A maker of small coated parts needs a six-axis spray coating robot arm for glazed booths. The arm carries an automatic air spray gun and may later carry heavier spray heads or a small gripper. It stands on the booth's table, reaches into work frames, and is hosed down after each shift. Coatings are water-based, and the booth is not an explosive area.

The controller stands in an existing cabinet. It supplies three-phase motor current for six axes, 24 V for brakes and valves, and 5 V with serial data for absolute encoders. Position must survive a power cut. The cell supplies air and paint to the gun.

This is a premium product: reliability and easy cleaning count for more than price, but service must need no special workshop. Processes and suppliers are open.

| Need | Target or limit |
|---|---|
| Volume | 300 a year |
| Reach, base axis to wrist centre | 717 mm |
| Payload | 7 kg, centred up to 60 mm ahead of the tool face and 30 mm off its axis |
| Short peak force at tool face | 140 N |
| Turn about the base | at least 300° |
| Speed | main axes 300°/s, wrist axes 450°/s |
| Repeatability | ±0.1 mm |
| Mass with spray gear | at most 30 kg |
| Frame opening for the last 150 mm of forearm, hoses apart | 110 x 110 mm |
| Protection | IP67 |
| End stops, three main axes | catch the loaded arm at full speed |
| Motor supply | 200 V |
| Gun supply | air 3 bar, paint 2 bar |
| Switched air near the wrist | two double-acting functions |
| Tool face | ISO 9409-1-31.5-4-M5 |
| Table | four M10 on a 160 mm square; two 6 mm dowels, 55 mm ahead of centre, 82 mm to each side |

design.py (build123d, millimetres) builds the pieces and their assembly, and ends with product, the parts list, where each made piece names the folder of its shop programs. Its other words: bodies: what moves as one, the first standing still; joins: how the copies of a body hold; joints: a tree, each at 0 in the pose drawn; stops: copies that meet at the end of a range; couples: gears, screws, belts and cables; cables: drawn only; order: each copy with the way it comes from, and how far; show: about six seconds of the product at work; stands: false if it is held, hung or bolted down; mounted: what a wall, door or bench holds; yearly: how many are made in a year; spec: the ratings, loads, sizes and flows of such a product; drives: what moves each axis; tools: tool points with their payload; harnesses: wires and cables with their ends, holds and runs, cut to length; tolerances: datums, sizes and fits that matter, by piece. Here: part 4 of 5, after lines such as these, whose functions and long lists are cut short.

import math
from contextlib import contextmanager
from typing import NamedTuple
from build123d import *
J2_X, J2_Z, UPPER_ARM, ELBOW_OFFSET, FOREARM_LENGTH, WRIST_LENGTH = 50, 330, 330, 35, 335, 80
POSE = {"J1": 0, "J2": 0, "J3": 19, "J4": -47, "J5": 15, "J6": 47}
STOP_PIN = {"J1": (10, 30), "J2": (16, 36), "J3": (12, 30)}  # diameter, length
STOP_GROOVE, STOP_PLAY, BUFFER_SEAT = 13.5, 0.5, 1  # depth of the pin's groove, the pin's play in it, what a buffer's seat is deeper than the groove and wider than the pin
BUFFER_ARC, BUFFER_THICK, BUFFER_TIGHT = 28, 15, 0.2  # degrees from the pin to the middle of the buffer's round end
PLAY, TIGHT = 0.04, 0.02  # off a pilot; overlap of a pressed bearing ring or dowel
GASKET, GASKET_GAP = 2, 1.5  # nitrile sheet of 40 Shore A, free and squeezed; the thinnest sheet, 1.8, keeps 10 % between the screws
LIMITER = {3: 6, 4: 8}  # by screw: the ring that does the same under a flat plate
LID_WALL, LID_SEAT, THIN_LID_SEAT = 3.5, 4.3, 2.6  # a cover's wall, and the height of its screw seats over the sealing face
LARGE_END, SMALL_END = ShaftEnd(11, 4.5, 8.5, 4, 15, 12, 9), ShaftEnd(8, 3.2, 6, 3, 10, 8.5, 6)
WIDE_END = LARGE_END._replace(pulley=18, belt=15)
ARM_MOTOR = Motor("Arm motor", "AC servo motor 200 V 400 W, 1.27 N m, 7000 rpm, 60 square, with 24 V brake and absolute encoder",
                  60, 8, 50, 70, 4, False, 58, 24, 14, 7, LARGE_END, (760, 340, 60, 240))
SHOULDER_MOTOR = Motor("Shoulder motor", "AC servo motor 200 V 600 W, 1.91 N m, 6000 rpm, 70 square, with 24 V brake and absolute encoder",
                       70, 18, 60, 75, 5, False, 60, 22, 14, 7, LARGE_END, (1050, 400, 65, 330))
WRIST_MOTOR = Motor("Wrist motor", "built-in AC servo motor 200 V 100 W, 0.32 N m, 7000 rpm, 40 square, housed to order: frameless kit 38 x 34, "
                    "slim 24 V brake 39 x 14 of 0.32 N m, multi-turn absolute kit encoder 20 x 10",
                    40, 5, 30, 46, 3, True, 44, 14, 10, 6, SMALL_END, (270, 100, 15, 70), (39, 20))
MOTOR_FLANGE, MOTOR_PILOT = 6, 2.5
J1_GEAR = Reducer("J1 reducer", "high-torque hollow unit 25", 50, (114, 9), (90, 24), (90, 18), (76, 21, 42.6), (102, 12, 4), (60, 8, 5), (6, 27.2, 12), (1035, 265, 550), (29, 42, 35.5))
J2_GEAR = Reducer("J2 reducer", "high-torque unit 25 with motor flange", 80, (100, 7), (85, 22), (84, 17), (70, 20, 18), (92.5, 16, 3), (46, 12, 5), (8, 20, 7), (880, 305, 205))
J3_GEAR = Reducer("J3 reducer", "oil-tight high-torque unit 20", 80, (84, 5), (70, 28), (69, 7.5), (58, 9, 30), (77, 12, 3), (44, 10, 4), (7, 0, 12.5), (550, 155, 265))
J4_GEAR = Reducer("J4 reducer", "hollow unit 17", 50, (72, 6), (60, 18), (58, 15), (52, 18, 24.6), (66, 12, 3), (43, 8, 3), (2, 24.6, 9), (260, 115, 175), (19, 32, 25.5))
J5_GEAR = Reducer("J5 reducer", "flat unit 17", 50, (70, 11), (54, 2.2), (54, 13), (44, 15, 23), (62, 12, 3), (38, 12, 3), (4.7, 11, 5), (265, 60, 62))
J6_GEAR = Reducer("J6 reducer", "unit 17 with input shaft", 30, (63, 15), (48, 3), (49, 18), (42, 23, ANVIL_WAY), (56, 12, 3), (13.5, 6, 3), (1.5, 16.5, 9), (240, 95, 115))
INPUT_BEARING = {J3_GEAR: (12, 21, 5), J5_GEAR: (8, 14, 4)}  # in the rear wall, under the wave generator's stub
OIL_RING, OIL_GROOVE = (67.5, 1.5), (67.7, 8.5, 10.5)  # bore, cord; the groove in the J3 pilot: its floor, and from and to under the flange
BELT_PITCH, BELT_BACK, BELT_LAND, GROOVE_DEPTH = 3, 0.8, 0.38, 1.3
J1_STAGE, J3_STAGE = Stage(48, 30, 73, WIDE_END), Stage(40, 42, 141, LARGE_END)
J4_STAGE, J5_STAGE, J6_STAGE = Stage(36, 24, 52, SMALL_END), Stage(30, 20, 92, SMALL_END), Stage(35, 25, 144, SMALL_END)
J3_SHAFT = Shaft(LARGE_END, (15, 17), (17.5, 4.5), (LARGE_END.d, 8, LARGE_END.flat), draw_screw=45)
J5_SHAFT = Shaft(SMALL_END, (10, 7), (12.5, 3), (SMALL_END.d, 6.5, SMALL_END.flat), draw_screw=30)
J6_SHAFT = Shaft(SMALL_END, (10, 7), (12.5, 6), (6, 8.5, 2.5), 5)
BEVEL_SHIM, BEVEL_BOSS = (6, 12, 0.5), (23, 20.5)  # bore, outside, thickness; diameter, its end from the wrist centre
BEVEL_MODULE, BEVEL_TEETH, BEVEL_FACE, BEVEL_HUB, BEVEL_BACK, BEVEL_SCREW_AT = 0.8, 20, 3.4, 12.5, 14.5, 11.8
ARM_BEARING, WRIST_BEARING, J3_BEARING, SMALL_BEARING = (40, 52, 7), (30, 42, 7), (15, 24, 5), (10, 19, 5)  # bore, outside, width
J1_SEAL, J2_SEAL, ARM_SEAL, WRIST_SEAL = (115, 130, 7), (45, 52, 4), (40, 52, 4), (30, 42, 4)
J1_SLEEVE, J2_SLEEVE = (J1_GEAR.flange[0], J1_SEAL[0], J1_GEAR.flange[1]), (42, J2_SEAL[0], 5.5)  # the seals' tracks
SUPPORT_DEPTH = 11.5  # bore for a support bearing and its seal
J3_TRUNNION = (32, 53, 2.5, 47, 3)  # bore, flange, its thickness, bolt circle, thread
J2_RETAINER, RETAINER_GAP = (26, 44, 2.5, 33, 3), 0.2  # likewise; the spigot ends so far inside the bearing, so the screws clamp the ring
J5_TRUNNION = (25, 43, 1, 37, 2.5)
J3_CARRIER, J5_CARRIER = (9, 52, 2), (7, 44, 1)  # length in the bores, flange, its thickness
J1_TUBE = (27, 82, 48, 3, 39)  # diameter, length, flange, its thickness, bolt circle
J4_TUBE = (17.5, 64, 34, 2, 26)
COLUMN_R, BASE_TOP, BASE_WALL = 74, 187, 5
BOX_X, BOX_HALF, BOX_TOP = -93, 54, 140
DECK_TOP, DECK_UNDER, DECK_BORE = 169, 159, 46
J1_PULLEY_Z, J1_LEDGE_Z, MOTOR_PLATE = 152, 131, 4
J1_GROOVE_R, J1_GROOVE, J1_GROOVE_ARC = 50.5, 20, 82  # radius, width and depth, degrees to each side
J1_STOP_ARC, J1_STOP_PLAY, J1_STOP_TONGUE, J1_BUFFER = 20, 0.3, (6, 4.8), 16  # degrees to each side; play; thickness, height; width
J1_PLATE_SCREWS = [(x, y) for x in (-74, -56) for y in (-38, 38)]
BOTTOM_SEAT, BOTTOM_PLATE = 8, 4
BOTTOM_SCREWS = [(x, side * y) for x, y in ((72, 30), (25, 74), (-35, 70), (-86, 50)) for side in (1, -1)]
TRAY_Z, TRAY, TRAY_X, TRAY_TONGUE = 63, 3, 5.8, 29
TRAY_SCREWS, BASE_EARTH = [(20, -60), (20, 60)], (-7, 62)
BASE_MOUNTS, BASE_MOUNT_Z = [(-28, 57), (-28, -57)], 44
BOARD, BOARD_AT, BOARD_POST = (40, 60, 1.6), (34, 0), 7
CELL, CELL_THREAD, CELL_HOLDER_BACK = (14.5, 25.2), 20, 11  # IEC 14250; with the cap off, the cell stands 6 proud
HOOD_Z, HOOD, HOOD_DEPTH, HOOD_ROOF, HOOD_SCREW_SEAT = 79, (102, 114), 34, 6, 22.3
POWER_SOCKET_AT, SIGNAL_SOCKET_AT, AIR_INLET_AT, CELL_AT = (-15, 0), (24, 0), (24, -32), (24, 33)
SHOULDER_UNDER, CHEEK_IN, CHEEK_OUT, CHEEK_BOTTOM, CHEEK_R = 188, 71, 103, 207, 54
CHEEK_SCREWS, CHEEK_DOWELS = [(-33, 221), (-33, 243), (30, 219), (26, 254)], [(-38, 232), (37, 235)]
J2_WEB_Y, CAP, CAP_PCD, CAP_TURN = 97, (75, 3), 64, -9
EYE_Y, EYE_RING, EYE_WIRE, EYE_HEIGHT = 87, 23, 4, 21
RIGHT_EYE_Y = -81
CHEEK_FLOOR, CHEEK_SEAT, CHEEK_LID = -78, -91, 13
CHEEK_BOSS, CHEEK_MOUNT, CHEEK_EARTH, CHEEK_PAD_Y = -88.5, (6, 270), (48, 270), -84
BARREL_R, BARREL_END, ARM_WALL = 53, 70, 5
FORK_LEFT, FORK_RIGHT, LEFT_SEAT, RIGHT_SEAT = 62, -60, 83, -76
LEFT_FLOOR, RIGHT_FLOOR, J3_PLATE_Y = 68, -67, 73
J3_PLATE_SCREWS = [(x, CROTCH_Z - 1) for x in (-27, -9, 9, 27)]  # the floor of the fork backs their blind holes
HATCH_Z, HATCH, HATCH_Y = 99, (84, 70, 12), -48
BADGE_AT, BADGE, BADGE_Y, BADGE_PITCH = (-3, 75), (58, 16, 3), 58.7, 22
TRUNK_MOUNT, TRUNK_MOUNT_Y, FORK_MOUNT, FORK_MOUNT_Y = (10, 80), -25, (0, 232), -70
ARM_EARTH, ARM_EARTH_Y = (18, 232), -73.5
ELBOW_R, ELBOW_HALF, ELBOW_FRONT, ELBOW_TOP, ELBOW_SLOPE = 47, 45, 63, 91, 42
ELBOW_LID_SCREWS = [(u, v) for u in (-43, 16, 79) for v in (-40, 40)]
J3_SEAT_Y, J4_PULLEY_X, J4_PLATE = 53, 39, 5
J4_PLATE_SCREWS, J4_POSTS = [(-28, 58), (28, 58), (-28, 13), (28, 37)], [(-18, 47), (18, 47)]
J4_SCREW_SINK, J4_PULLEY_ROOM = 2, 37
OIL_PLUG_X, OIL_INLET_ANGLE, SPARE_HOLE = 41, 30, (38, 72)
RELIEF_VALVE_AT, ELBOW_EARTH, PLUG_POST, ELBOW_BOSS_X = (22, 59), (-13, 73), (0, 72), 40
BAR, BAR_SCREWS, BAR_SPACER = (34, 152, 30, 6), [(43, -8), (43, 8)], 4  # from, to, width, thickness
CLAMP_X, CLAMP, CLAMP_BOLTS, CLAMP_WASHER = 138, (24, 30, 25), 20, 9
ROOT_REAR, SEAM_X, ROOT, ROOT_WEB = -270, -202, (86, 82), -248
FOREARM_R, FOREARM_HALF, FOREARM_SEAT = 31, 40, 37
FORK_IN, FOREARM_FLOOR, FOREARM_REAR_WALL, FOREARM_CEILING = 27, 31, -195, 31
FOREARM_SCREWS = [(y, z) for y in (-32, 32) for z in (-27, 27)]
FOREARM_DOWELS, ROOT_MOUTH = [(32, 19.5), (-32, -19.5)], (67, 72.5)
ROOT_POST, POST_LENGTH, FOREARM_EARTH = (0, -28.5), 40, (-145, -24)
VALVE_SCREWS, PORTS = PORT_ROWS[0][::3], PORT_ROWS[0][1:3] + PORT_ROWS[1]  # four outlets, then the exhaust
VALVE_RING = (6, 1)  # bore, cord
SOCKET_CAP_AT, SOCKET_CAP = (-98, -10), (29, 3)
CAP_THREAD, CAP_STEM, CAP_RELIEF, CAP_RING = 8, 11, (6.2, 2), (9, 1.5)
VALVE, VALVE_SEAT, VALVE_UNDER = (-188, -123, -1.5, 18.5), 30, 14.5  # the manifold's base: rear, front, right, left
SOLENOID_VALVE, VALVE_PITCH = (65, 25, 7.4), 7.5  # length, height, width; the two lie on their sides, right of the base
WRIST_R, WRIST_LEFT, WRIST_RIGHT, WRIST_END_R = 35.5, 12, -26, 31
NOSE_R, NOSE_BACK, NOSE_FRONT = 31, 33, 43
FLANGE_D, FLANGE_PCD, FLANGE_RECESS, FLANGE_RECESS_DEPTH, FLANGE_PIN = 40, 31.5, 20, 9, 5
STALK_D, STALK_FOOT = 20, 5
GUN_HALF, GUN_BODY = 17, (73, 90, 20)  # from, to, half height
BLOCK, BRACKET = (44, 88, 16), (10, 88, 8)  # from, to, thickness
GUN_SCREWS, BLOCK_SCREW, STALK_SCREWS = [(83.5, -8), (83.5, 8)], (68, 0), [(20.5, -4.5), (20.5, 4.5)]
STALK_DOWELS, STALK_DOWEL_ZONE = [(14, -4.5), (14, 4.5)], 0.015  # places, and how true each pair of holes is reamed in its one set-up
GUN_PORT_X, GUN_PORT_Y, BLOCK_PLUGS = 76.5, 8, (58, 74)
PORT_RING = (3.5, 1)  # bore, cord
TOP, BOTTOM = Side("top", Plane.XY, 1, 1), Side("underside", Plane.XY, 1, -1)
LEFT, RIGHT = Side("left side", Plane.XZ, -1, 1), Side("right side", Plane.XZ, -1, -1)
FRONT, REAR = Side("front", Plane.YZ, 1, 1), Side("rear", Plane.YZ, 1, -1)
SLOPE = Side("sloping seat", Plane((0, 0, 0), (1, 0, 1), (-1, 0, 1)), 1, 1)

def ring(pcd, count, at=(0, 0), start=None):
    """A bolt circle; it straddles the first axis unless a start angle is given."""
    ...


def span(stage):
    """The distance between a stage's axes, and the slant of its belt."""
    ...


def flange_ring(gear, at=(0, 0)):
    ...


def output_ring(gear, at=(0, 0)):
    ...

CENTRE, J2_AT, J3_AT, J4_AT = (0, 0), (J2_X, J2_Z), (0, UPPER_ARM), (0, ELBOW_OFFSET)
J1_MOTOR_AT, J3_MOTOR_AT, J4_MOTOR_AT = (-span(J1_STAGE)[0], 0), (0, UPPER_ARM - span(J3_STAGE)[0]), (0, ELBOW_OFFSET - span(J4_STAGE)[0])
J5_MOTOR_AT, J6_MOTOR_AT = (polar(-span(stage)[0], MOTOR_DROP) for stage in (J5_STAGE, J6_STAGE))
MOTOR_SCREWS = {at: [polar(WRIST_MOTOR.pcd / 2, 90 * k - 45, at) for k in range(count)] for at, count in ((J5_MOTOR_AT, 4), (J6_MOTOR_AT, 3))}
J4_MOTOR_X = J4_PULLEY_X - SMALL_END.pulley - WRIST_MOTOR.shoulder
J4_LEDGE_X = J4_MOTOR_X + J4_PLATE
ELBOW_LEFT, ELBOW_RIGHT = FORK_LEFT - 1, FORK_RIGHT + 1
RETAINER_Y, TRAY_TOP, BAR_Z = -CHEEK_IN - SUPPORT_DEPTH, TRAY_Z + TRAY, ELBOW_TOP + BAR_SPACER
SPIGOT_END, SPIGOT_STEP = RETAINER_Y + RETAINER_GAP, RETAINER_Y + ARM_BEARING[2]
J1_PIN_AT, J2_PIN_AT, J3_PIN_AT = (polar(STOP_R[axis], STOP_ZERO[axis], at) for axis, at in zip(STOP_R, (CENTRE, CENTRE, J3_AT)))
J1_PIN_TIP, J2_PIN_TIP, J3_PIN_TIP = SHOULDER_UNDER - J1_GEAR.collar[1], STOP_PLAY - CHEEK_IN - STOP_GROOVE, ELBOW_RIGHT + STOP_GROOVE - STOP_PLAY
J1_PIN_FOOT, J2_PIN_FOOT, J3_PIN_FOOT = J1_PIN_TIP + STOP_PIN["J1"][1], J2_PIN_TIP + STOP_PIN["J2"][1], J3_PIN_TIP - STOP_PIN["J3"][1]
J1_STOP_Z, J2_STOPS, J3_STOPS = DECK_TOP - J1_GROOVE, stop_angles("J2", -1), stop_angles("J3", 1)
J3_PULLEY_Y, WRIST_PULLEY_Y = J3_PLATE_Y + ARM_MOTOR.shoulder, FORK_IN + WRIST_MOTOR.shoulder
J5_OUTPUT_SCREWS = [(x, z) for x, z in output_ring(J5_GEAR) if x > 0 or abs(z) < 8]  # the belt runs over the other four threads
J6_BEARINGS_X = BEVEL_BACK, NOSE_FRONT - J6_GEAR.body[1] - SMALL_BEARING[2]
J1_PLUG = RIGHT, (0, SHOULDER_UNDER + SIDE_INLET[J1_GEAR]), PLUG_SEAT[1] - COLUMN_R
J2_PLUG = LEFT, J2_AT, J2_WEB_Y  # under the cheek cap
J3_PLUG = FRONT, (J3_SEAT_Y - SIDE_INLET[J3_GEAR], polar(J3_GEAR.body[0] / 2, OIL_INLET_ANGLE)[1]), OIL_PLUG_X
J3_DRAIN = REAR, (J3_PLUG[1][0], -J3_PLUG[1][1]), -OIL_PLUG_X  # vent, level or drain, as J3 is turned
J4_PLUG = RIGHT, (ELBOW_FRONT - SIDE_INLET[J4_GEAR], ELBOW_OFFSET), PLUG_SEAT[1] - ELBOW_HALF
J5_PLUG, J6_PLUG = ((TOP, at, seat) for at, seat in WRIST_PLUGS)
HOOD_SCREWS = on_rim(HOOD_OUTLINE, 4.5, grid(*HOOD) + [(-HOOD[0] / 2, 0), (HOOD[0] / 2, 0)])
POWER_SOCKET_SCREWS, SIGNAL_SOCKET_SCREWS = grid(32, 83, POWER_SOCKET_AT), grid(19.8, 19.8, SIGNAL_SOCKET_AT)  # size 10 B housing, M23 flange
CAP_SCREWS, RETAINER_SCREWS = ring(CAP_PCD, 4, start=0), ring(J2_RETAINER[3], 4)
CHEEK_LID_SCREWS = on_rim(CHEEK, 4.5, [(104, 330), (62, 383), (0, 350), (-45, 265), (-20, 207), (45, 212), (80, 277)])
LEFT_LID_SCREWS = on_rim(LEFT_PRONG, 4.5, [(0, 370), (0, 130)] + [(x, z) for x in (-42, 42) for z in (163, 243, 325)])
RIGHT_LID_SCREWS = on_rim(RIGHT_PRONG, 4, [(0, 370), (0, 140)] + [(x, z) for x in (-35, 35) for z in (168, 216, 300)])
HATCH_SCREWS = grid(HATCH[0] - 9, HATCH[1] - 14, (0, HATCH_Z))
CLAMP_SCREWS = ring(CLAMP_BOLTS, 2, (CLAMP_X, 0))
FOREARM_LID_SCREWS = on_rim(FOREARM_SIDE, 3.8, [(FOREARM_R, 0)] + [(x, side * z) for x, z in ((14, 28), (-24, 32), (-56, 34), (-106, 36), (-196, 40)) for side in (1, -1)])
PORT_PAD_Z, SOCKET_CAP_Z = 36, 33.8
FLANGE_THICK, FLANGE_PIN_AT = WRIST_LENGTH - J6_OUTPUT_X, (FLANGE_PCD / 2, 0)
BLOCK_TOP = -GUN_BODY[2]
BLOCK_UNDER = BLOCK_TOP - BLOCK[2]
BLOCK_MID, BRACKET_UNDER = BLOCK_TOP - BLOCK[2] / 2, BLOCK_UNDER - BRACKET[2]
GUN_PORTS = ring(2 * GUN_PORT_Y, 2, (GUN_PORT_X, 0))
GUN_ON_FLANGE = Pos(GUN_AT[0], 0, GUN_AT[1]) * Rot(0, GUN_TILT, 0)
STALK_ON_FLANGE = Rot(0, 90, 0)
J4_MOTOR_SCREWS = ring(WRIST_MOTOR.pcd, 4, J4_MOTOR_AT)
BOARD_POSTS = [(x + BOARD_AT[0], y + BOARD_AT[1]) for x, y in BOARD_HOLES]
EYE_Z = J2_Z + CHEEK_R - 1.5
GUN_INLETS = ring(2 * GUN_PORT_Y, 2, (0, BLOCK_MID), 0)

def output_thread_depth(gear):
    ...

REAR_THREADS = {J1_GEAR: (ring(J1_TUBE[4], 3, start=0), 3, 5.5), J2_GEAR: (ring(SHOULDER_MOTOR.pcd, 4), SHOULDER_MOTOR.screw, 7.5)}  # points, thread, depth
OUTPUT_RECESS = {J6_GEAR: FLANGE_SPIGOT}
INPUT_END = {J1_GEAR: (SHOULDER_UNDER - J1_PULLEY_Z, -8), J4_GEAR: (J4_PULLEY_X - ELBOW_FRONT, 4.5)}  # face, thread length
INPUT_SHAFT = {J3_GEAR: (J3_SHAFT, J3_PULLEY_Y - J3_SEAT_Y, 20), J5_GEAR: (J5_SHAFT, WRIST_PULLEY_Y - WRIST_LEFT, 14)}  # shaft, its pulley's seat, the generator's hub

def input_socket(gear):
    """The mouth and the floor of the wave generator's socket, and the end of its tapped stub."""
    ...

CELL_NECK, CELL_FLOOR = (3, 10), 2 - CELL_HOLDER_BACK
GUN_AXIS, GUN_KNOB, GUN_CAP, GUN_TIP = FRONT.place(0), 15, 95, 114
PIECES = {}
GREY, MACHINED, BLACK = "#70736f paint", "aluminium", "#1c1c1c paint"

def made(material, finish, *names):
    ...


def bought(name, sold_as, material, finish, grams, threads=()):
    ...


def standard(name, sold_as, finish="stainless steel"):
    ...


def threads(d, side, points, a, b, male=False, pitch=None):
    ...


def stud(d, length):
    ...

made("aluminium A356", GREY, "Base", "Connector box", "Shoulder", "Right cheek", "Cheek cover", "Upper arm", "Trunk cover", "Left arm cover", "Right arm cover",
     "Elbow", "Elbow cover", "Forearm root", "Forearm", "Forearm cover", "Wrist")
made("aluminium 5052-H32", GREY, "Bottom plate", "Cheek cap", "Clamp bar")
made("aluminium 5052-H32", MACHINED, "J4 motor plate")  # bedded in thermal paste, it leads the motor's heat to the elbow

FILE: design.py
made("aluminium 6061-T6", BLACK, "Stalk", "Gun bracket")
made("aluminium 6061-T6", MACHINED, "Gun block")
made("mild steel S235", "zinc steel", "J1 motor plate", "J3 motor plate", "Cable tray")
made("stainless steel 304", "stainless steel", "Lug plate")
made("stainless steel 303", "stainless steel", "J3 trunnion", "J5 trunnion", "Connector cap")
made("steel C45", "blackened steel", "J3 bearing carrier", "J5 bearing carrier", "J3 pulley shaft", "J5 pulley shaft", "J6 pulley shaft",
     "J6 inner spacer", "J6 outer spacer", "J2 bearing retainer")
made("alloy steel 42CrMo4", "blackened steel", "J1 stop")
made("rubber", "black rubber", "J1 buffer", "J2 buffer", "J3 buffer")  # cast plate of polyurethane rubber, 70 Shore D
made("stainless steel 303", "blackened steel", "Tool flange")
made("acetal (POM)", "white plastic", "J1 cable tube", "J2 cable tube", "J3 cable tube", "J4 cable tube")
made("rubber NBR", "black rubber", "Bottom gasket", "Connector gasket", "Cap gasket", "Cheek gasket", "Left arm gasket", "Right arm gasket",
     "Trunk gasket", "Elbow gasket", "Forearm gasket")
made("FR4", "green plastic", "Encoder board")
PIECES["Connector cap"]["threads"] = threads(CAP_THREAD, TOP, [CENTRE], -CAP_RELIEF[1], -CAP_STEM, True)
PIECES["Forearm"]["threads"] = threads(CAP_THREAD, TOP, [SOCKET_CAP_AT], SOCKET_CAP_Z, SOCKET_CAP_Z - CAP_STEM - 0.5)
bought("Eye bolt", "eye bolt M5, stainless A2", "stainless steel", "stainless steel", 11, stud(5, 5.5))
bought("Manifold screw", "low head sealing screw M5x12, hexagon socket", "stainless steel", "stainless steel", 2, stud(5, 12))
bought("Port plug", "sealing screw plug M5x5, hexagon socket", "stainless steel", "stainless steel", 1, stud(5, 5))
bought("Exhaust silencer", "flush pneumatic silencer M5 with non-return flap", "stainless steel", "stainless steel", 1, stud(5, 5))
bought("Relief valve", "enclosure pressure relief valve M12x1 with sealing ring, IP67, opens at 0.3 bar", "stainless steel", "stainless steel", 8, stud(12, 5))
bought("Oil plug", "sealing screw plug M4, hexagon socket", "stainless steel", "stainless steel", 1, stud(4, 4))
bought("Oil O-ring", "ORING {:g}x{:g}".format(*OIL_RING), "rubber FKM", "black rubber", 0.7)
bought("Grease plug", "sealing screw plug M4, hexagon socket", "stainless steel", "stainless steel", 1, stud(4, 4))
bought("Hexagon plug", "sealing screw plug M6x6, hexagon head", "stainless steel", "stainless steel", 5, stud(6, 6))
bought("Tie post", "hexagon standoff M3 x 40 + 4, male", "steel", "zinc steel", 9, stud(3, 4))
bought("Clamp screw", "socket head cap screw M4x30 with captive washer 9, stainless A2", "stainless steel", "stainless steel", 4.2, stud(4, 30))
bought("Bar spacer", "round spacer 10 x 4.3 x 4", "aluminium", "aluminium", 0.7)
bought("Tie mount", "screw-on cable tie mount M3", "PA6", "white plastic", 0.5)
bought("Tongue sleeve", "rubber end cap for flat bar 12 x 3", "rubber", "black rubber", 0.6)
bought("Bevel shim", "shim ring {} x {} x {}, chosen in steps of 0.05".format(*BEVEL_SHIM), "steel", "bright steel", 0.4)
bought("J1 wear sleeve", "seal wear sleeve {} x {} x {}, stainless, hardened and ground".format(*J1_SLEEVE), "stainless steel", "ground steel", 13)
bought("J2 wear sleeve", "seal wear sleeve {} x {} x {}, stainless, hardened and ground".format(*J2_SLEEVE), "stainless steel", "ground steel", 9)
bought("Backup cell", "lithium primary cell ER14250, 3.6 V 1.2 Ah", "steel", "white plastic", 9)
CELL_HOLDER = "sealed panel battery holder M20x1 for one 14250 cell, with screw cap, leads and 100 mA PTC fuse as protection"
bought("Cell holder", CELL_HOLDER, "PA6", "black plastic", 9, stud(CELL_THREAD, HOOD_ROOF) + threads(CELL_THREAD, TOP, [CENTRE], *CELL_NECK, True))
bought("Cell cap", CELL_HOLDER, "PA6", "black plastic", 4, threads(CELL_THREAD, TOP, [CENTRE], *CELL_NECK))
POWER_SOCKET = "heavy-duty panel connector size 10 B, rear-fit insert, 42 crimp contacts and earth, 250 V 10 A, with flange gasket"
bought("Power socket", POWER_SOCKET, "aluminium", "grey paint", 110)
bought("Power insert", POWER_SOCKET, "PC", "grey plastic", 60)
bought("Signal socket", "M23 flange receptacle, 17 crimp contacts, keyed, with flange gasket", "brass", "nickel", 45)
bought("Air inlet", "bulkhead air fitting M12x1 with sealing ring, G1/4 to 3 mm tube, 10 bar", "brass", "nickel", 22, stud(12, HOOD_ROOF) + threads(13.157, TOP, [CENTRE], 15, 3, pitch=1.337))
bought("Earth stud", "earth screw M4x8 with captive toothed lock washer", "steel", "zinc steel", 1.5, stud(4, 8))
bought("Valve manifold", "plug-in pneumatic manifold with two double solenoid valves {} x {} x {}, 24 V 0.35 W, 7 bar".format(*SOLENOID_VALVE), "aluminium", "aluminium", 120,
       threads(5, TOP, VALVE_SCREWS, VALVE_SEAT, VALVE_SEAT - 7.5))
bought("Tube clamp", "block tube clamp, bore 9, light series", "PP", "#2a6db5 plastic", 14)
bought("Air fitting", "push-in pneumatic fitting M5, 4 mm tube, 10 bar", "brass", "nickel", 5, stud(5, 4))
bought("Fluid fitting", "push-in fitting M5, 6 mm tube, stainless, 10 bar", "stainless steel", "stainless steel", 8, stud(5, 4))
bought("Mitre gear", "mitre gear module 0.8, 20 teeth, bore 6, case-hardened", "alloy steel", "ground steel", 7, threads(3, FRONT, [(0, BEVEL_SCREW_AT)], BEVEL_HUB / 2, J6_SHAFT.drive[2]))
SPRAY_GUN = "automatic air spray gun, manifold mount, internal control, nozzle 2.2, 7 bar"  # the atomising air also lifts its needle
GUN_PARTS = [
    bought("Gun body", SPRAY_GUN, "stainless steel", "stainless steel", 230, threads(4, BOTTOM, GUN_SCREWS, BLOCK_TOP, BLOCK_TOP + 7.5)
           + threads(25, FRONT, [CENTRE], GUN_BODY[1] + 2, GUN_CAP + 6, True, 1) + threads(28, FRONT, [CENTRE], GUN_BODY[0], GUN_BODY[0] - 8, True, 1)),
    bought("Gun cylinder", SPRAY_GUN, "aluminium", BLACK, 95, threads(8, FRONT, [CENTRE], GUN_KNOB, GUN_KNOB + 13)
           + threads(28, FRONT, [CENTRE], GUN_BODY[0], GUN_BODY[0] - 10, pitch=1)),
    bought("Gun knob", SPRAY_GUN, "aluminium", BLACK, 18, threads(8, FRONT, [CENTRE], GUN_KNOB, GUN_KNOB + 10, True)),
    bought("Air cap ring", SPRAY_GUN, "aluminium", BLACK, 20, threads(25, FRONT, [CENTRE], GUN_CAP, GUN_CAP + 8, pitch=1)),
    bought("Air cap", SPRAY_GUN, "stainless steel", "stainless steel", 25),
]


def cap(d, length):
    """Class 12.9, zinc flake: the reducers' faces carry their torque by friction."""
    return standard(f"Cap screw M{d}x{length}", f"ISO4762 M{d}x{length}", "zinc steel"), length


def button(d, length):
    return standard(f"Button screw M{d}x{length}", f"ISO7380 M{d}x{length}"), length


def dowel(d, length=10):
    return standard(f"Dowel {d}x{length}", f"ISO2338 {d}x{length}"), length


def end_screw(end, draw=0):
    d, length = end.screw, draw or 2 * end.screw
    name = f"Draw screw M{d}" if draw else f"End screw M{d}"
    return bought(name, f"button head screw M{d}x{length} with captive washer {end.washer}", "steel", "zinc steel", round(d * d * (length + 4 * d) / 174, 1), stud(d, length)), length



BASE = Rot(0, 0, 180)
SHOULDER = BASE * Rot(0, 0, POSE["J1"])
ARM = SHOULDER * Pos(J2_X, 0, J2_Z) * Rot(0, POSE["J2"], 0)
ELBOW = ARM * Pos(0, 0, UPPER_ARM) * Rot(0, POSE["J3"], 0)
FOREARM = ELBOW * Pos(FOREARM_LENGTH, 0, ELBOW_OFFSET) * Rot(POSE["J4"], 0, 0)
WRIST = FOREARM * Rot(0, POSE["J5"], 0)
FLANGE = WRIST * Pos(WRIST_LENGTH, 0, 0) * Rot(POSE["J6"], 0, 0)
GUN = FLANGE * GUN_ON_FLANGE
LINKS = {"base": BASE, "shoulder": SHOULDER, "arm": ARM, "elbow": ELBOW, "forearm": FOREARM, "wrist": WRIST, "flange": FLANGE}
OVER = Rot(180, 0, 0)


def point(frame, *at):
    return [round(c, 4) for c in (frame * Pos(*at)).position] if at else point(frame, 0, 0, 0)


def way(frame, *along):
    return [round(c, 7) for c in (frame * Pos(*(along or (0, 0, 1)))).position - frame.position]


def up(frame, z):
    return frame * Pos(0, 0, z)


def clocked(frame, by):
    """The frame, turned about its z until its x is that of the other."""
    return Location(Plane(frame.position, by.x_axis.direction, frame.z_axis.direction))


def stage_frames(stage, link, side, level, driven_at, driver_at):
    """The driven pulley, the motor's pulley and the belt, turned so that their teeth mesh."""
    a, b, (distance, slant) = side.point(level, driven_at), side.point(level, driver_at), span(stage)
    frame, top = link * Location(Plane(a, b - a, side.normal)), 90 - math.degrees(slant)
    phase = (0.5 - distance * math.cos(slant) / BELT_PITCH) % 1
    return frame * Rot(0, 0, top - 180 / stage.driven), frame * Pos(distance, 0, 0) * Rot(0, 0, top - 360 * phase / stage.driver), up(frame, stage.end.pulley / 2)


# ======== Assembly: each call places copies, gives them their body and adds a step to the order

PLACES, BODIES, JOINS, ORDER = {}, {name: [] for name in LINKS}, [], []
BENCHES = [ORDER]


def copy(name, body, place):
    PLACES.setdefault(name, []).append(place)
    BODIES.setdefault(body, []).append(f"{name}-{len(PLACES[name])}")
    return BODIES[body][-1]


def step(copies, frame, travel):
    """The copies come in against the frame's z."""
    BENCHES[-1].append({"put": copies} | ({"from": way(frame), "travel": travel} if any("put" in s for s in BENCHES[-1]) else {}))
    return copies


def put(name, body, place, travel=40, frame=None):
    return step([copy(name, body, place)], frame or place, travel)[0]


@contextmanager
def aside(name, frame, travel, last=None):
    """last: where the group stands off its place before a final move, which draws a link onto the sealant in its fork, or a pulley into its belt."""
    BENCHES.append([])
    yield
    ORDER.append({"group": name, "steps": BENCHES.pop()})
    if last:
        BENCHES[-1].append({"put": ["@" + name], "path": [last, way(frame, 0, 0, travel)]})
    else:
        step(["@" + name], frame, travel)


def screw(kind, body, side, level, points, frame=None):
    frame = frame or LINKS[body]
    return step([copy(kind[0], body, frame * side.place(level, at)) for at in points], frame * side.place(level), kind[1] + 2)


def press(piece, *seats):
    JOINS.extend([piece, seat, "press"] for seat in seats)


def bearing(name, place, inner_body, outer_body, frame, sold_as, grams=0):
    """All are greased for life and sealed on both sides; the small ones with both rings tight have C3 play."""
    for part in (" inner ring", " outer ring"):
        bought(name + part, sold_as, "bearing steel", "ground steel", grams) if grams else standard(name + part, sold_as)
    return step([copy(name + " inner ring", inner_body, place), copy(name + " outer ring", outer_body, place)], frame, 50)


def seal(name, sizes, body, place, seat):
    bought(name, "double lip shaft seal {} x {} x {}, FKM".format(*sizes), "rubber FKM", "black rubber", round(sizes[0] * sizes[2] / 30))
    press(put(name, body, place), seat)


def thin_bearing(name, sizes, place, inner_body, outer_body):
    return bearing(name + " bearing", place, inner_body, outer_body, place, "thin section bearing {} x {} x {}, radial".format(*sizes), sizes[0] * 0.4)


def support(name, sizes, seal_sizes, floor, inner_body, outer_body, housing):
    """A thin ball bearing and its lip seal. Only the outer ring is tight: the trunnion floats in the inner one."""
    press(thin_bearing(name, sizes, floor, inner_body, outer_body)[1], housing)
    seal(name + " seal", seal_sizes, outer_body, up(floor, sizes[2]), housing)


def stop_pin(axis, body, place, housing):
    d, length = STOP_PIN[axis]
    name = bought(axis + " stop pin", f"hardened dowel pin {d} m6 x {length}, stainless C1, ISO 8734", "stainless steel", "stainless steel", round(d * d * length / 165))
    press(put(name, body, place), housing)


def buffers(axis, body, floor, thick, angles, housing):
    """The one at the lower angle lies turned over."""
    pair = copy(axis + " buffer", body, up(floor, thick) * Rot(0, 0, angles[0]) * OVER), copy(axis + " buffer", body, floor * Rot(0, 0, angles[1]))
    press(housing, *step(list(pair), floor, thick + 20))


def plug(body, side, at, seat, name="Grease plug"):
    screw((name, 4), body, side, seat, [at])


def reducer(gear, place, housing_body, output_body, input_body, clock, output_clock=None):
    sold_as, sunk = f"strain wave reducer, {gear.size}, {gear.ratio} to 1, with crossed roller bearing and seals", OUTPUT_RECESS.get(gear, (0, 0))[1]
    (points, thread, length), depth, face = REAR_THREADS.get(gear, ([], 3, 0)), gear.body[1], gear.output[1] - sunk
    input_threads = threads(3, TOP, ring(gear.hollow[2], 6, start=0), INPUT_END[gear][0], sum(INPUT_END[gear])) if gear.hollow else ()
    if gear in INPUT_SHAFT:
        input_threads = threads(INPUT_SHAFT[gear][0].end.screw, TOP, [CENTRE], *input_socket(gear)[1:])
    housing = bought(gear.name + " housing", sold_as, "alloy steel", "blackened steel", gear.grams[0], threads(thread, TOP, points, -depth, length - depth))
    output = bought(gear.name + " flexspline", sold_as, "alloy steel", "blackened steel", gear.grams[1], threads(gear.output_screws[2], TOP, output_ring(gear), face, face - output_thread_depth(gear)))
    wave = bought(gear.name + " wave generator", sold_as, "alloy steel", "bright steel", gear.grams[2], input_threads)
    parts = [copy(housing, housing_body, place), copy(output, output_body, clocked(place, output_clock or place)), copy(wave, input_body, clocked(place, clock))]
    if gear in INPUT_BEARING:
        parts.append(copy(bought(gear.name + " input bearing", sold_as, "bearing steel", "ground steel", INPUT_BEARING[gear][0] - 6), housing_body, up(place, input_socket(gear)[2] - 0.5)))
    return step(parts, place, 60)


MOTORS = {}  # by axis: kind, place, copies


def motor(axis, kind, body, place, clock, travel=80):
    flange_threads = threads(kind.screw, TOP, ring(kind.pcd, 4), 0, -MOTOR_FLANGE) if kind.tapped else ()
    tip = kind.shoulder + kind.end.hub - 0.3
    end_thread = threads(kind.end.screw, TOP, [CENTRE], tip, tip - 2 * kind.end.screw - 1)
    parts = [
        copy(bought(kind.name + " stator", kind.sold_as, "steel", "black paint", kind.grams[0], flange_threads), body, place),
        copy(bought(kind.name + " brake", kind.sold_as, "steel", "zinc steel", kind.grams[1]), body, place),
        copy(bought(kind.name + " encoder", kind.sold_as, "PBT", "red plastic", kind.grams[2]), body, place),
        copy(bought(kind.name + " rotor", kind.sold_as, "steel", "bright steel", kind.grams[3], end_thread), axis + " rotor", clocked(place, clock)),
    ]
    MOTORS[axis] = kind, place, step(parts, place * OVER, travel)


def pulley(teeth, end, body, place, gear=None, draw=0):
    bore = "bore {}, centring collar {} H7".format(*gear.hollow) if gear else f"no hub, bore {end.d}"
    name = bought(f"Pulley {teeth}x{end.belt}", f"timing pulley 3GT, {teeth} teeth, {end.belt} mm belt, one flange, {bore}",
                  "aluminium", "aluminium", round(teeth * teeth * end.pulley / 700))
    wheel = put(name, body, place, 24 if gear else 12)
    if gear:
        screw(button(3, 25 if end is WIDE_END else 12), body, TOP, end.pulley, ring(gear.hollow[2], 6, start=0), place)
    else:
        screw(end_screw(end, draw), body, TOP, end.hub, [CENTRE], place)
    return wheel


BELTS = []


def belt(axis, stage, body, place):
    """It slides onto the first pulley; the second then slides into it, with the motor slack in its slots."""
    sold_as = f"timing belt 3GT, {stage.end.belt} wide, endless, {stage.belt * BELT_PITCH} long"
    put(bought(axis + " belt", sold_as, "rubber", "black rubber", round(stage.belt * stage.end.belt / 150)), body, place, stage.end.pulley + 4)

def belted(axis, driver, driven, shaft):
    BELTS.append({"follows": axis + " rotor", "drive": shaft, "between": [driver, driven], "belt": axis + " belt-1"})


def flange_screws(gear, body, place, length):
    screw(cap(gear.screws[2], length), body, TOP, gear.flange[1], flange_ring(gear), place)


def cover(name, gasket_name, body, seat, kind, level, points, limiter=0):
    sheet = put(gasket_name, body, seat)
    if limiter:
        rings = bought(f"Limiter ring {limiter}", f"shim ring {limiter + 0.2} x {LIMITER[limiter]} x {GASKET_GAP}, stainless", "stainless steel", "stainless steel", limiter / 20)
        press(sheet, *screw((rings, 4), body, TOP, 0, points, seat))
    put(name, body, up(seat, GASKET_GAP))
    screw(kind, body, TOP, GASKET_GAP + level, points, seat)


def tie_mount(body, place):
    mount = put("Tie mount", body, place)
    screw(button(3, 6), body, TOP, 2, [CENTRE], place)
    return mount, place


def mitre_gear(body, place):
    gear = put("Mitre gear", body, place, 15, place * OVER)
    screw((standard("Set screw M3x3", "ISO4026 M3x3"), 4), body, FRONT, J6_SHAFT.drive[2] - PLAY / 2 + 3, [(0, BEVEL_SCREW_AT)], place)
    return gear


def input_cartridge(axis, body, seat, floor, sizes, sold_as):
    """The pulley shaft of J3 or J5. Its draw screw makes it one with the wave generator; the two run in the carrier's bearing and the reducer's input bearing."""
    with aside(axis + " input", seat, 70):
        shaft = put(axis + " pulley shaft", axis + " input", seat)
        inner, outer = bearing(sold_as.title(), up(floor, -sizes[2]), axis + " input", body, seat, sold_as)
        carrier = put(axis + " bearing carrier", body, floor, 50)
    press(inner, shaft)
    press(outer, carrier)


def o_ring(name, sizes, body, frame, points):
    PIECES[name] = {"bought": "ORING {:g}x{:g}".format(*sizes), "material": "rubber FKM", "finish": "black rubber"}
    step([copy(name, body, frame * Pos(*at, -0.375 * sizes[1])) for at in points], frame, 10)


# ---- J1
J1_UNIT = SHOULDER * BOTTOM.place(SHOULDER_UNDER)
J1_WHEEL, J1_PINION, J1_BELT = stage_frames(J1_STAGE, BASE, BOTTOM, J1_PULLEY_Z, CENTRE, J1_MOTOR_AT)
J1_PINION = up(J1_PINION, WIDE_END.pulley) * OVER
put("Base", "base", BASE)
seal("J1 seal", J1_SEAL, "base", up(BASE, BASE_TOP - J1_SEAL[2]), "Base-1")
buffers("J1", "base", up(BASE, J1_STOP_Z), J1_GROOVE, (-J1_STOP_ARC, J1_STOP_ARC), "Base-1")  # the stop squeezes them against the groove's ends
put("J1 stop", "base", up(BASE, J1_STOP_Z))
with aside("shoulder", BASE, 90):
    put("Shoulder", "shoulder", SHOULDER)
    stop_pin("J1", "shoulder", SHOULDER * BOTTOM.place(J1_PIN_FOOT, J1_PIN_AT), "Shoulder-1")  # it also clocks the reducer's flange
    plug("shoulder", *J1_PLUG)
    with aside("J1 reducer", J1_UNIT, 40):
        J1_PARTS = reducer(J1_GEAR, J1_UNIT, "shoulder", "base", "J1 input", J1_WHEEL)
        press(put("J1 wear sleeve", "shoulder", J1_UNIT), J1_PARTS[0])
        J1_GUARD = up(SHOULDER, SHOULDER_UNDER + J1_GEAR.body[1])
        put("J1 cable tube", "shoulder", J1_GUARD, 90)
        screw(button(3, 8), "shoulder", TOP, J1_TUBE[3], REAR_THREADS[J1_GEAR][0], J1_GUARD)
    flange_screws(J1_GEAR, "shoulder", J1_UNIT, 16)
screw(cap(5, 14), "base", BOTTOM, DECK_UNDER, output_ring(J1_GEAR))
driven = pulley(J1_STAGE.driven, WIDE_END, "J1 input", J1_WHEEL, J1_GEAR)
belt("J1", J1_STAGE, "base", J1_BELT)
with aside("J1 motor", BASE * OVER, 160):
    put("J1 motor plate", "base", up(BASE, J1_LEDGE_Z - MOTOR_PLATE))
    motor("J1", ARM_MOTOR, "base", BASE * TOP.place(J1_LEDGE_Z - MOTOR_PLATE, J1_MOTOR_AT), J1_PINION)
    screw(cap(4, 10), "base", BOTTOM, J1_LEDGE_Z - MOTOR_PLATE - MOTOR_FLANGE, ring(ARM_MOTOR.pcd, 4, J1_MOTOR_AT))
    belted("J1", pulley(J1_STAGE.driver, WIDE_END, "J1 rotor", J1_PINION), driven, "J1 input")
screw(cap(4, 10), "base", BOTTOM, J1_LEDGE_Z - MOTOR_PLATE, J1_PLATE_SCREWS)
with aside("cable tray", BASE * OVER, 100):
    put("Cable tray", "base", up(BASE, TRAY_Z))
    posts = step([copy(standard("Board post", "STANDOFF M3x10"), "base", BASE * BOTTOM.place(TRAY_TOP, at)) for at in BOARD_POSTS], BASE, 15)
    press("Cable tray-1", *posts)
    put("Encoder board", "base", BASE * BOTTOM.place(TRAY_Z - BOARD_POST, BOARD_AT))
    screw(button(3, 6), "base", BOTTOM, TRAY_Z - BOARD_POST - BOARD[2], BOARD_POSTS)
    press(put("Tongue sleeve", "base", up(BASE, TRAY_Z)), "Cable tray-1")
screw(button(4, 8), "base", BOTTOM, TRAY_Z, TRAY_SCREWS)
screw(("Earth stud", 8), "base", BOTTOM, TRAY_TOP, [BASE_EARTH])
LEFT_TIE, RIGHT_TIE = (tie_mount("base", BASE * BOTTOM.place(BASE_MOUNT_Z, at, math.copysign(90, at[1]))) for at in BASE_MOUNTS)

# ---- J2
J2_UNIT, J2_MOTOR = ARM * LEFT.place(BARREL_END), ARM * LEFT.place(BARREL_END - J2_GEAR.body[1], turn=-90)
with aside("upper arm", ARM * RIGHT.place(0), 220):
    put("Upper arm", "arm", ARM)
    press("Upper arm-1", put("J2 wear sleeve", "arm", ARM * RIGHT.place(-BARREL_END)))
    stop_pin("J2", "arm", ARM * RIGHT.place(J2_PIN_FOOT, J2_PIN_AT), "Upper arm-1")
    with aside("J2 drive", J2_UNIT, 130):
        J2_PARTS = reducer(J2_GEAR, J2_UNIT, "arm", "shoulder", "J2 rotor", J2_MOTOR)
        motor("J2", SHOULDER_MOTOR, "arm", J2_MOTOR, J2_MOTOR)
        screw(cap(5, 12), "arm", BOTTOM, -MOTOR_FLANGE, ring(SHOULDER_MOTOR.pcd, 4), J2_MOTOR)
        screw((end_screw(LARGE_END)[0], 36), "J2 rotor", TOP, ARM_MOTOR.shoulder + LARGE_END.hub, [CENTRE], J2_MOTOR)
    flange_screws(J2_GEAR, "arm", J2_UNIT, 12)
    put("Lug plate", "arm", ARM * LEFT.place(BADGE_Y, BADGE_AT))
    screw(button(6, 10), "arm", LEFT, BADGE_Y + BADGE[2], ring(BADGE_PITCH, 2, BADGE_AT, 0))
    TRUNK_TIE = tie_mount("arm", ARM * RIGHT.place(TRUNK_MOUNT_Y, TRUNK_MOUNT, 90))
    FORK_TIE = tie_mount("arm", ARM * RIGHT.place(FORK_MOUNT_Y, FORK_MOUNT, 90))
screw(cap(5, 14), "shoulder", LEFT, J2_WEB_Y, output_ring(J2_GEAR, J2_AT))
plug("shoulder", *J2_PLUG)
cover("Cheek cap", "Cap gasket", "shoulder", SHOULDER * LEFT.place(CHEEK_OUT - GASKET_GAP, J2_AT, -CAP_TURN), button(3, 10), CAP[1], CAP_SCREWS, limiter=3)
press("Shoulder-1", *screw(dowel(5), "shoulder", RIGHT, 6 - CHEEK_IN, CHEEK_DOWELS))
with aside("right cheek", SHOULDER * RIGHT.place(0), 40):
    put("Right cheek", "shoulder", SHOULDER)
    seal("J2 seal", J2_SEAL, "shoulder", SHOULDER * LEFT.place(SPIGOT_STEP, J2_AT), "Right cheek-1")
    buffers("J2", "shoulder", SHOULDER * LEFT.place(-CHEEK_IN - STOP_GROOVE - BUFFER_SEAT, J2_AT), BUFFER_THICK, [-angle for angle in J2_STOPS[::-1]], "Right cheek-1")
    CHEEK_TIE = tie_mount("shoulder", SHOULDER * RIGHT.place(CHEEK_PAD_Y, CHEEK_MOUNT, 55))
    screw(("Earth stud", 8), "shoulder", RIGHT, CHEEK_PAD_Y, [CHEEK_EARTH])
screw(cap(5, 14), "shoulder", RIGHT, CHEEK_FLOOR + 0.5, CHEEK_SCREWS)
# The bearing goes in last, from the cover's side, pressed by its inner ring against the spigot's step.
press(thin_bearing("Arm", ARM_BEARING, ARM * RIGHT.place(SPIGOT_STEP), "arm", "shoulder")[0], "Upper arm-1")
put("J2 bearing retainer", "arm", ARM * RIGHT.place(RETAINER_Y))
screw(button(3, 10), "arm", RIGHT, RETAINER_Y - J2_RETAINER[2], RETAINER_SCREWS)
press(put("J2 cable tube", "arm", ARM * RIGHT.place(RETAINER_Y - J2_RETAINER[2])), "Upper arm-1")
screw(("Earth stud", 8), "arm", RIGHT, ARM_EARTH_Y, [ARM_EARTH])

# ---- J3 and J4
J3_UNIT, J4_UNIT = ELBOW * LEFT.place(J3_SEAT_Y, turn=-90 - OIL_INLET_ANGLE), ELBOW * FRONT.place(ELBOW_FRONT, J4_AT, 90)
J3_WHEEL, J3_PINION, J3_BELT = stage_frames(J3_STAGE, ARM, LEFT, J3_PULLEY_Y, J3_AT, J3_MOTOR_AT)
J4_WHEEL, J4_PINION, J4_BELT = stage_frames(J4_STAGE, ELBOW, REAR, J4_PULLEY_X, J4_AT, J4_MOTOR_AT)
J4_PINION = up(J4_PINION, SMALL_END.pulley) * OVER
with aside("elbow", ARM, 140, last=way(ARM, 0, -0.5, 0)):
    put("Elbow", "elbow", ELBOW)
    screw(("Earth stud", 8), "elbow", REAR, ELBOW_BOSS_X, [ELBOW_EARTH])
    with aside("J4 reducer", J4_UNIT, 50):
        J4_PARTS = reducer(J4_GEAR, J4_UNIT, "elbow", "forearm", "J4 input", J4_WHEEL, FOREARM * FRONT.place(0))
        driven = pulley(J4_STAGE.driven, SMALL_END, "J4 input", J4_WHEEL, J4_GEAR)
    flange_screws(J4_GEAR, "elbow", J4_UNIT, 12)
    belt("J4", J4_STAGE, "elbow", J4_BELT)
    with aside("J4 motor", ELBOW * SLOPE.place(0), 110, last=way(ELBOW, -10, 0, 0)):
        put("J4 motor plate", "elbow", ELBOW * FRONT.place(J4_MOTOR_X))
        motor("J4", WRIST_MOTOR, "elbow", ELBOW * FRONT.place(J4_MOTOR_X, J4_MOTOR_AT, 90), J4_PINION)
        screw(button(3, 8), "elbow", FRONT, J4_LEDGE_X - J4_SCREW_SINK, J4_MOTOR_SCREWS)
        belted("J4", pulley(J4_STAGE.driver, SMALL_END, "J4 rotor", J4_PINION), driven, "J4 input")
        screw(("Tie post", 4), "elbow", REAR, J4_MOTOR_X, J4_POSTS)
    screw(cap(4, 12), "elbow", REAR, J4_MOTOR_X, J4_PLATE_SCREWS)
    screw(("Tie post", 4), "elbow", REAR, ELBOW_BOSS_X, [PLUG_POST])
    with aside("J3 reducer", J3_UNIT, 60):  # the deburred oil ways cross its pilot between the O-ring and the flange's sealant
        J3_PARTS = reducer(J3_GEAR, J3_UNIT, "elbow", "arm", "J3 input", J3_WHEEL, ARM)
        put("Oil O-ring", "elbow", up(J3_UNIT, -sum(OIL_GROOVE[1:]) / 2), frame=J3_UNIT * OVER)
    flange_screws(J3_GEAR, "elbow", J3_UNIT, 12)
    support("Arm", ARM_BEARING, ARM_SEAL, ELBOW * RIGHT.place(ELBOW_RIGHT + SUPPORT_DEPTH), "arm", "elbow", "Elbow-1")
    buffers("J3", "elbow", ELBOW * RIGHT.place(ELBOW_RIGHT + STOP_GROOVE + BUFFER_SEAT), BUFFER_THICK, J3_STOPS, "Elbow-1")
    plug("elbow", *J3_PLUG, "Oil plug")
    plug("elbow", *J3_DRAIN, "Oil plug")
    plug("elbow", *J4_PLUG)
    screw(button(3, 6), "elbow", FRONT, ELBOW_FRONT - 1, [SPARE_HOLE])
    screw(("Relief valve", 5), "elbow", RIGHT, -ELBOW_HALF, [RELIEF_VALVE_AT])  # a leaking hose can't pump up the links
put("J3 trunnion", "arm", ARM * RIGHT.place(RIGHT_FLOOR, J3_AT))
screw(button(3, 6), "arm", RIGHT, RIGHT_FLOOR - J3_TRUNNION[2], ring(J3_TRUNNION[3], 4, J3_AT))
press(put("J3 cable tube", "arm", ARM * RIGHT.place(RIGHT_FLOOR - J3_TRUNNION[2], J3_AT)), "J3 trunnion-1")
input_cartridge("J3", "arm", J3_WHEEL, ARM * LEFT.place(LEFT_FLOOR, J3_AT), J3_BEARING, "BEARING 6802")
screw(cap(4, 14), "arm", LEFT, LEFT_FLOOR + J3_CARRIER[2], output_ring(J3_GEAR, J3_AT))
stop_pin("J3", "arm", ARM * RIGHT.place(J3_PIN_TIP, J3_PIN_AT), "Upper arm-1")
with aside("J3 motor", ARM * LEFT.place(0), 120):
    put("J3 motor plate", "arm", ARM * LEFT.place(J3_PLATE_Y, turn=180))
    motor("J3", ARM_MOTOR, "arm", ARM * LEFT.place(J3_PLATE_Y, J3_MOTOR_AT, 90), J3_PINION)
    screw(cap(4, 10), "arm", RIGHT, J3_PLATE_Y - MOTOR_FLANGE, ring(ARM_MOTOR.pcd, 4, J3_MOTOR_AT))
    driver = pulley(J3_STAGE.driver, LARGE_END, "J3 rotor", J3_PINION)
screw(button(4, 10), "arm", LEFT, J3_PLATE_Y + MOTOR_PLATE, J3_PLATE_SCREWS)
belt("J3", J3_STAGE, "arm", J3_BELT)
belted("J3", driver, pulley(J3_STAGE.driven, LARGE_END, "J3 input", J3_WHEEL, draw=J3_SHAFT.draw_screw), "J3 input")

# ---- Forearm
put("Forearm root", "forearm", FOREARM, 30, FOREARM * FRONT.place(0))
screw(cap(3, 10), "forearm", FRONT, ROOT_WEB, output_ring(J4_GEAR))
put("J4 cable tube", "forearm", FOREARM * FRONT.place(ROOT_WEB), 120)
screw(button(3, 6), "forearm", FRONT, ROOT_WEB + J4_TUBE[3], ring(J4_TUBE[4], 3, start=0))
put("Tie post", "forearm", FOREARM * FRONT.place(ROOT_WEB, ROOT_POST), 60)
press("Forearm root-1", *screw(dowel(4), "forearm", FRONT, SEAM_X - 6.5, FOREARM_DOWELS))
with aside("forearm", FOREARM * FRONT.place(0), 30):
    put("Forearm", "forearm", FOREARM)
    with aside("valve", FOREARM * REAR.place(0), 90, last=way(FOREARM, 0, 0, -2)):
        put("Valve manifold", "forearm", FOREARM)
        o_ring("Valve O-ring", VALVE_RING, "forearm", up(FOREARM, VALVE_SEAT), VALVE_SCREWS + PORTS)
    screw(("Manifold screw", 12), "forearm", TOP, PORT_PAD_Z, VALVE_SCREWS)
    screw(("Port plug", 5), "forearm", TOP, PORT_PAD_Z, PORTS[:-1])  # this cell uses none of the outlets
    screw(("Exhaust silencer", 5), "forearm", TOP, PORT_PAD_Z, PORTS[-1:])
    screw(("Earth stud", 8), "forearm", RIGHT, -FOREARM_FLOOR, [FOREARM_EARTH])
    o_ring("Cap O-ring", CAP_RING, "forearm", up(FOREARM, SOCKET_CAP_Z), [SOCKET_CAP_AT])
    put("Connector cap", "forearm", FOREARM * TOP.place(SOCKET_CAP_Z, SOCKET_CAP_AT))
for side in (-1, 1):  # a ball-end key reaches these through the open sides, at 15 degrees
    joint_screws = [copy(cap(4, 14)[0], "forearm", FOREARM * FRONT.place(FOREARM_REAR_WALL, at)) for at in FOREARM_SCREWS if at[0] * side > 0]
    ORDER.append({"put": joint_screws, "path": [way(FOREARM, 15, 0, 0), way(FOREARM, 0, 20 * side, 0)]})

# ---- J5 and J6
J5_UNIT, J6_UNIT = WRIST * LEFT.place(WRIST_LEFT), WRIST * FRONT.place(NOSE_FRONT)
J5_WHEEL, J5_PINION, J5_BELT = stage_frames(J5_STAGE, FOREARM, LEFT, WRIST_PULLEY_Y, CENTRE, J5_MOTOR_AT)
J6_WHEEL, J6_PINION, J6_BELT = stage_frames(J6_STAGE, FOREARM, RIGHT, -WRIST_PULLEY_Y, CENTRE, J6_MOTOR_AT)
DRIVING_BEVEL = up(J6_WHEEL, -WRIST_PULLEY_Y)
BEVEL_PHASE = WRIST.x_axis.direction.get_signed_angle(DRIVING_BEVEL.x_axis.direction, DRIVING_BEVEL.z_axis.direction)
DRIVEN_BEVEL = WRIST * FRONT.place(0, turn=180 - BEVEL_PHASE + 180 / BEVEL_TEETH)
with aside("wrist", FOREARM * FRONT.place(0), 90, last=way(FOREARM, 0, -0.5, 0)):
    put("Wrist", "wrist", WRIST)
    with aside("J6 reducer", J6_UNIT, 50):
        J6_PARTS = reducer(J6_GEAR, J6_UNIT, "wrist", "flange", "J6 input", DRIVEN_BEVEL, FLANGE * STALK_ON_FLANGE)
        # The driven bevel's thrust passes both bearings and their spacers to the reducer's rear face.
        # While they are pressed on, a pin anvil backs the wave generator through the output's bore.
        near, far = (WRIST * FRONT.place(x) for x in J6_BEARINGS_X)
        press(bearing("Bearing 6800", far, "J6 input", "wrist", J6_UNIT * OVER, "BEARING 6800")[0], J6_PARTS[2])
        put("J6 inner spacer", "J6 input", up(near, SMALL_BEARING[2]), frame=J6_UNIT * OVER)
        put("J6 outer spacer", "wrist", up(near, SMALL_BEARING[2]), frame=J6_UNIT * OVER)
        press(bearing("Bearing 6800", near, "J6 input", "wrist", J6_UNIT * OVER, "BEARING 6800")[0], J6_PARTS[2])
        mitre_gear("J6 input", DRIVEN_BEVEL)
    flange_screws(J6_GEAR, "wrist", J6_UNIT, 20)
    J5_PARTS = reducer(J5_GEAR, J5_UNIT, "wrist", "forearm", "J5 input", J5_WHEEL, FOREARM)
    flange_screws(J5_GEAR, "wrist", J5_UNIT, 16)
    support("Wrist", WRIST_BEARING, WRIST_SEAL, WRIST * RIGHT.place(WRIST_RIGHT + SUPPORT_DEPTH), "forearm", "wrist", "Wrist-1")
    plug("wrist", *J5_PLUG)
    plug("wrist", *J6_PLUG)
input_cartridge("J5", "forearm", J5_WHEEL, FOREARM * LEFT.place(FOREARM_FLOOR), SMALL_BEARING, "BEARING 6800")
screw(cap(3, 10), "forearm", LEFT, FOREARM_FLOOR + J5_CARRIER[2], J5_OUTPUT_SCREWS)
TRUNNION_SEAT = FOREARM * RIGHT.place(-FOREARM_FLOOR)
with aside("J6 bevel shaft", J6_WHEEL, 50):  # it slides in and out whole; the shim behind the gear sets the play
    shaft = put("J6 pulley shaft", "J6 bevel", J6_WHEEL)
    rings = bearing("Bearing 6800", up(J6_WHEEL, -J6_SHAFT.journal[1]), "J6 bevel", "forearm", J6_WHEEL, "BEARING 6800")
    press(put("J5 trunnion", "forearm", TRUNNION_SEAT), rings[1])
    press(shaft, rings[0], bearing("Bearing 6800", up(DRIVING_BEVEL, BEVEL_BACK + BEVEL_SHIM[2]), "J6 bevel", "wrist", J6_WHEEL * OVER, "BEARING 6800")[0])
    put("Bevel shim", "J6 bevel", up(DRIVING_BEVEL, BEVEL_BACK), frame=J6_WHEEL * OVER)
    mitre_gear("J6 bevel", DRIVING_BEVEL)
screw(button(2.5, 5), "forearm", TOP, J5_TRUNNION[2], ring(J5_TRUNNION[3], 4), TRUNNION_SEAT)
for axis, side, at, clock in (("J5", LEFT, J5_MOTOR_AT, J5_PINION), ("J6", RIGHT, J6_MOTOR_AT, J6_PINION)):
    motor(axis, WRIST_MOTOR, "forearm", FOREARM * side.place(side.out * FORK_IN, at, 90 + 90 * side.out), clock)
    screw(button(3, 8), "forearm", side, side.out * FOREARM_FLOOR, MOTOR_SCREWS[at])
for axis, stage, body, shaft, wheel, pinion, place in (("J5", J5_STAGE, "J5 input", J5_SHAFT, J5_WHEEL, J5_PINION, J5_BELT),
                                                       ("J6", J6_STAGE, "J6 bevel", J6_SHAFT, J6_WHEEL, J6_PINION, J6_BELT)):
    driver = pulley(stage.driver, SMALL_END, axis + " rotor", pinion)
    belt(axis, stage, "forearm", place)
    belted(axis, driver, pulley(stage.driven, SMALL_END, body, wheel, draw=shaft.draw_screw), body)

# ---- Covers, once the harness is in
HOOD_SEAT = BASE * REAR.place(BOX_X, (0, HOOD_Z), 180)
PANEL = up(HOOD_SEAT, GASKET_GAP + HOOD_DEPTH)
put("Connector gasket", "base", HOOD_SEAT)

with aside("connector box", HOOD_SEAT, 45):
    put("Connector box", "base", up(HOOD_SEAT, GASKET_GAP))
    step([copy(name, "base", PANEL * Pos(*POWER_SOCKET_AT)) for name in ("Power socket", "Power insert")], PANEL, 40)
    screw(cap(4, 10), "base", TOP, 4, POWER_SOCKET_SCREWS, PANEL)
    put("Air inlet", "base", PANEL * Pos(*AIR_INLET_AT))
    put("Signal socket", "base", PANEL * Pos(*SIGNAL_SOCKET_AT))
    screw(button(3, 8), "base", TOP, 3, SIGNAL_SOCKET_SCREWS, PANEL)
    put("Cell holder", "base", PANEL * Pos(*CELL_AT))
screw(cap(4, 30), "base", TOP, GASKET_GAP + HOOD_SCREW_SEAT, HOOD_SCREWS, HOOD_SEAT)
put("Backup cell", "base", PANEL * Pos(*CELL_AT, CELL_FLOOR))
put("Cell cap", "base", PANEL * Pos(*CELL_AT))
cover("Bottom plate", "Bottom gasket", "base", BASE * BOTTOM.place(BOTTOM_SEAT), button(4, 12), BOTTOM_PLATE, BOTTOM_SCREWS, limiter=4)
cover("Cheek cover", "Cheek gasket", "shoulder", SHOULDER * RIGHT.place(CHEEK_SEAT), cap(4, 12), LID_SEAT, CHEEK_LID_SCREWS)
cover("Trunk cover", "Trunk gasket", "arm", ARM * RIGHT.place(HATCH_Y), cap(3, 10), LID_SEAT, HATCH_SCREWS)
cover("Left arm cover", "Left arm gasket", "arm", ARM * LEFT.place(LEFT_SEAT, turn=180), cap(4, 12), LID_SEAT, LEFT_LID_SCREWS)
cover("Right arm cover", "Right arm gasket", "arm", ARM * RIGHT.place(RIGHT_SEAT), cap(3, 10), LID_SEAT, RIGHT_LID_SCREWS)
cover("Elbow cover", "Elbow gasket", "elbow", ELBOW * SLOPE.place(ELBOW_SLOPE), cap(3, 10), LID_SEAT, ELBOW_LID_SCREWS)
for side in (LEFT, RIGHT):
    cover("Forearm cover", "Forearm gasket", "forearm", FOREARM * side.place(side.out * FOREARM_SEAT), button(3, 8), THIN_LID_SEAT, FOREARM_LID_SCREWS)
screw(("Eye bolt", 6), "shoulder", TOP, EYE_Z, [(J2_X, EYE_Y), (J2_X, RIGHT_EYE_Y)])  # the arm is lifted by both

# ---- Tool flange and spray gear
TOOL_FACE = FLANGE * STALK_ON_FLANGE
with aside("tool flange", TOOL_FACE, 40):  # its dowel is pressed in on the bench, and slides into the J6 output
    press(put("Tool flange", "flange", up(TOOL_FACE, -FLANGE_THICK)), *screw(dowel(FLANGE_PIN), "flange", BOTTOM, 5 - FLANGE_THICK, [FLANGE_PIN_AT], TOOL_FACE))
screw(cap(3, 12), "flange", TOP, -FLANGE_RECESS_DEPTH, output_ring(J6_GEAR), TOOL_FACE)
with aside("stalk", TOOL_FACE, 40):
    press(put("Stalk", "flange", TOOL_FACE), *screw(dowel(FLANGE_PIN), "flange", BOTTOM, STALK_FOOT, [FLANGE_PIN_AT], TOOL_FACE))
screw(cap(5, 12), "flange", TOP, STALK_FOOT, ring(FLANGE_PCD, 4), TOOL_FACE)
press("Stalk-1", *screw(dowel(3), "flange", TOP, BRACKET_UNDER - 4, STALK_DOWELS, GUN))
put("Gun bracket", "flange", up(GUN, BRACKET_UNDER))
screw(cap(4, 12), "flange", TOP, BLOCK_UNDER - 4, STALK_SCREWS, GUN)
with aside("gun block", GUN, 30):
    put("Gun block", "flange", GUN)
    o_ring("Port O-ring", PORT_RING, "flange", up(GUN, BLOCK_TOP), GUN_PORTS)
    screw(("Hexagon plug", 6), "flange", LEFT, GUN_HALF, [(x, BLOCK_MID) for x in BLOCK_PLUGS], GUN)
    for name, at in zip(("Air fitting", "Fluid fitting"), GUN_INLETS):
        put(name, "flange", GUN * REAR.place(BLOCK[0], at))
screw(cap(4, 16), "flange", BOTTOM, BRACKET_UNDER, [BLOCK_SCREW], GUN)
step([copy(name, "flange", GUN) for name in GUN_PARTS], GUN, 30)
screw(cap(4, 30), "flange", BOTTOM, BRACKET_UNDER, GUN_SCREWS, GUN)
screw(("Bar spacer", 10), "elbow", TOP, ELBOW_TOP, BAR_SCREWS)
put("Clamp bar", "elbow", up(ELBOW, BAR_Z))
screw(button(4, 16), "elbow", TOP, BAR_Z + BAR[3], BAR_SCREWS)
put("Tube clamp", "elbow", ELBOW * TOP.place(BAR_Z + BAR[3], (CLAMP_X, 0)))
screw(("Clamp screw", 30), "elbow", TOP, BAR_Z + BAR[3] + CLAMP[2], CLAMP_SCREWS)


# ======== Wiring
# The controller stands in a cabinet of its own, with the breaker and the fuses of every rail. Its cables end at the power socket and the signal socket.
#   200 V three-phase from its six-axis amplifier, U V W and earth to each motor through the power socket:
#       3.8 A at J2, 2.6 A at J1 and J3, 0.9 A at J4 to J6, three times that at peak. Its stop circuit cuts this rail and drops the brakes.
#   Protective earth through the power socket's leading earth contact, which also bonds its shell and the connector box, to the base's earth screw.
#       A wire goes on from there to an earth screw in shoulder, upper arm, elbow and forearm. Wrist and flange hold nothing live.
#   24 V from its brake outputs, 0.3 A a brake, and from its four valve outputs, 15 mA each, through the power socket.
#   5 V, 0.5 A, and six data pairs from its encoder inputs, through the signal socket and the encoder board to each encoder.
#   3.6 V, under 1 mA, from the cell through the encoder board: it keeps the encoders' count while the 5 V is off.
# At J1 to J4 the loose, greased wires pass an acetal tube and lie in a coil round the axis, which winds and unwinds; they are tied at mid-range.
# The harnesses pass through the loops of two belts. A new J4 belt goes over the plug pairs under the elbow cover,
# a new J1 belt over the power insert and the plugs in the base. The axes are then set on their zero marks again.

BOARD_SOCKETS = {"J1": (3, -2), "J2": (-11, 0), "J3": (13, 13)}
SIGNAL_NETS = ["+5V", "GND"] + [f"{axis}_SD{pole}" for axis in POSE for pole in "+-"]
ENCODER_NETS = 6 * ["+5V", "GND"] + [f"{axis}_SD{pole}" for axis in POSE for pole in "-+"] + 6 * ["VBAT"]
MOTOR_CORES = {"U": "red", "V": "white", "W": "black", "PE": "green-yellow", "BK+": "yellow", "BK-": "brown"}
ENCODER_COLOURS = ["red", "black", "orange", "blue", "white"]


def along(frame, *points):
    return [point(frame, *at) for at in points]
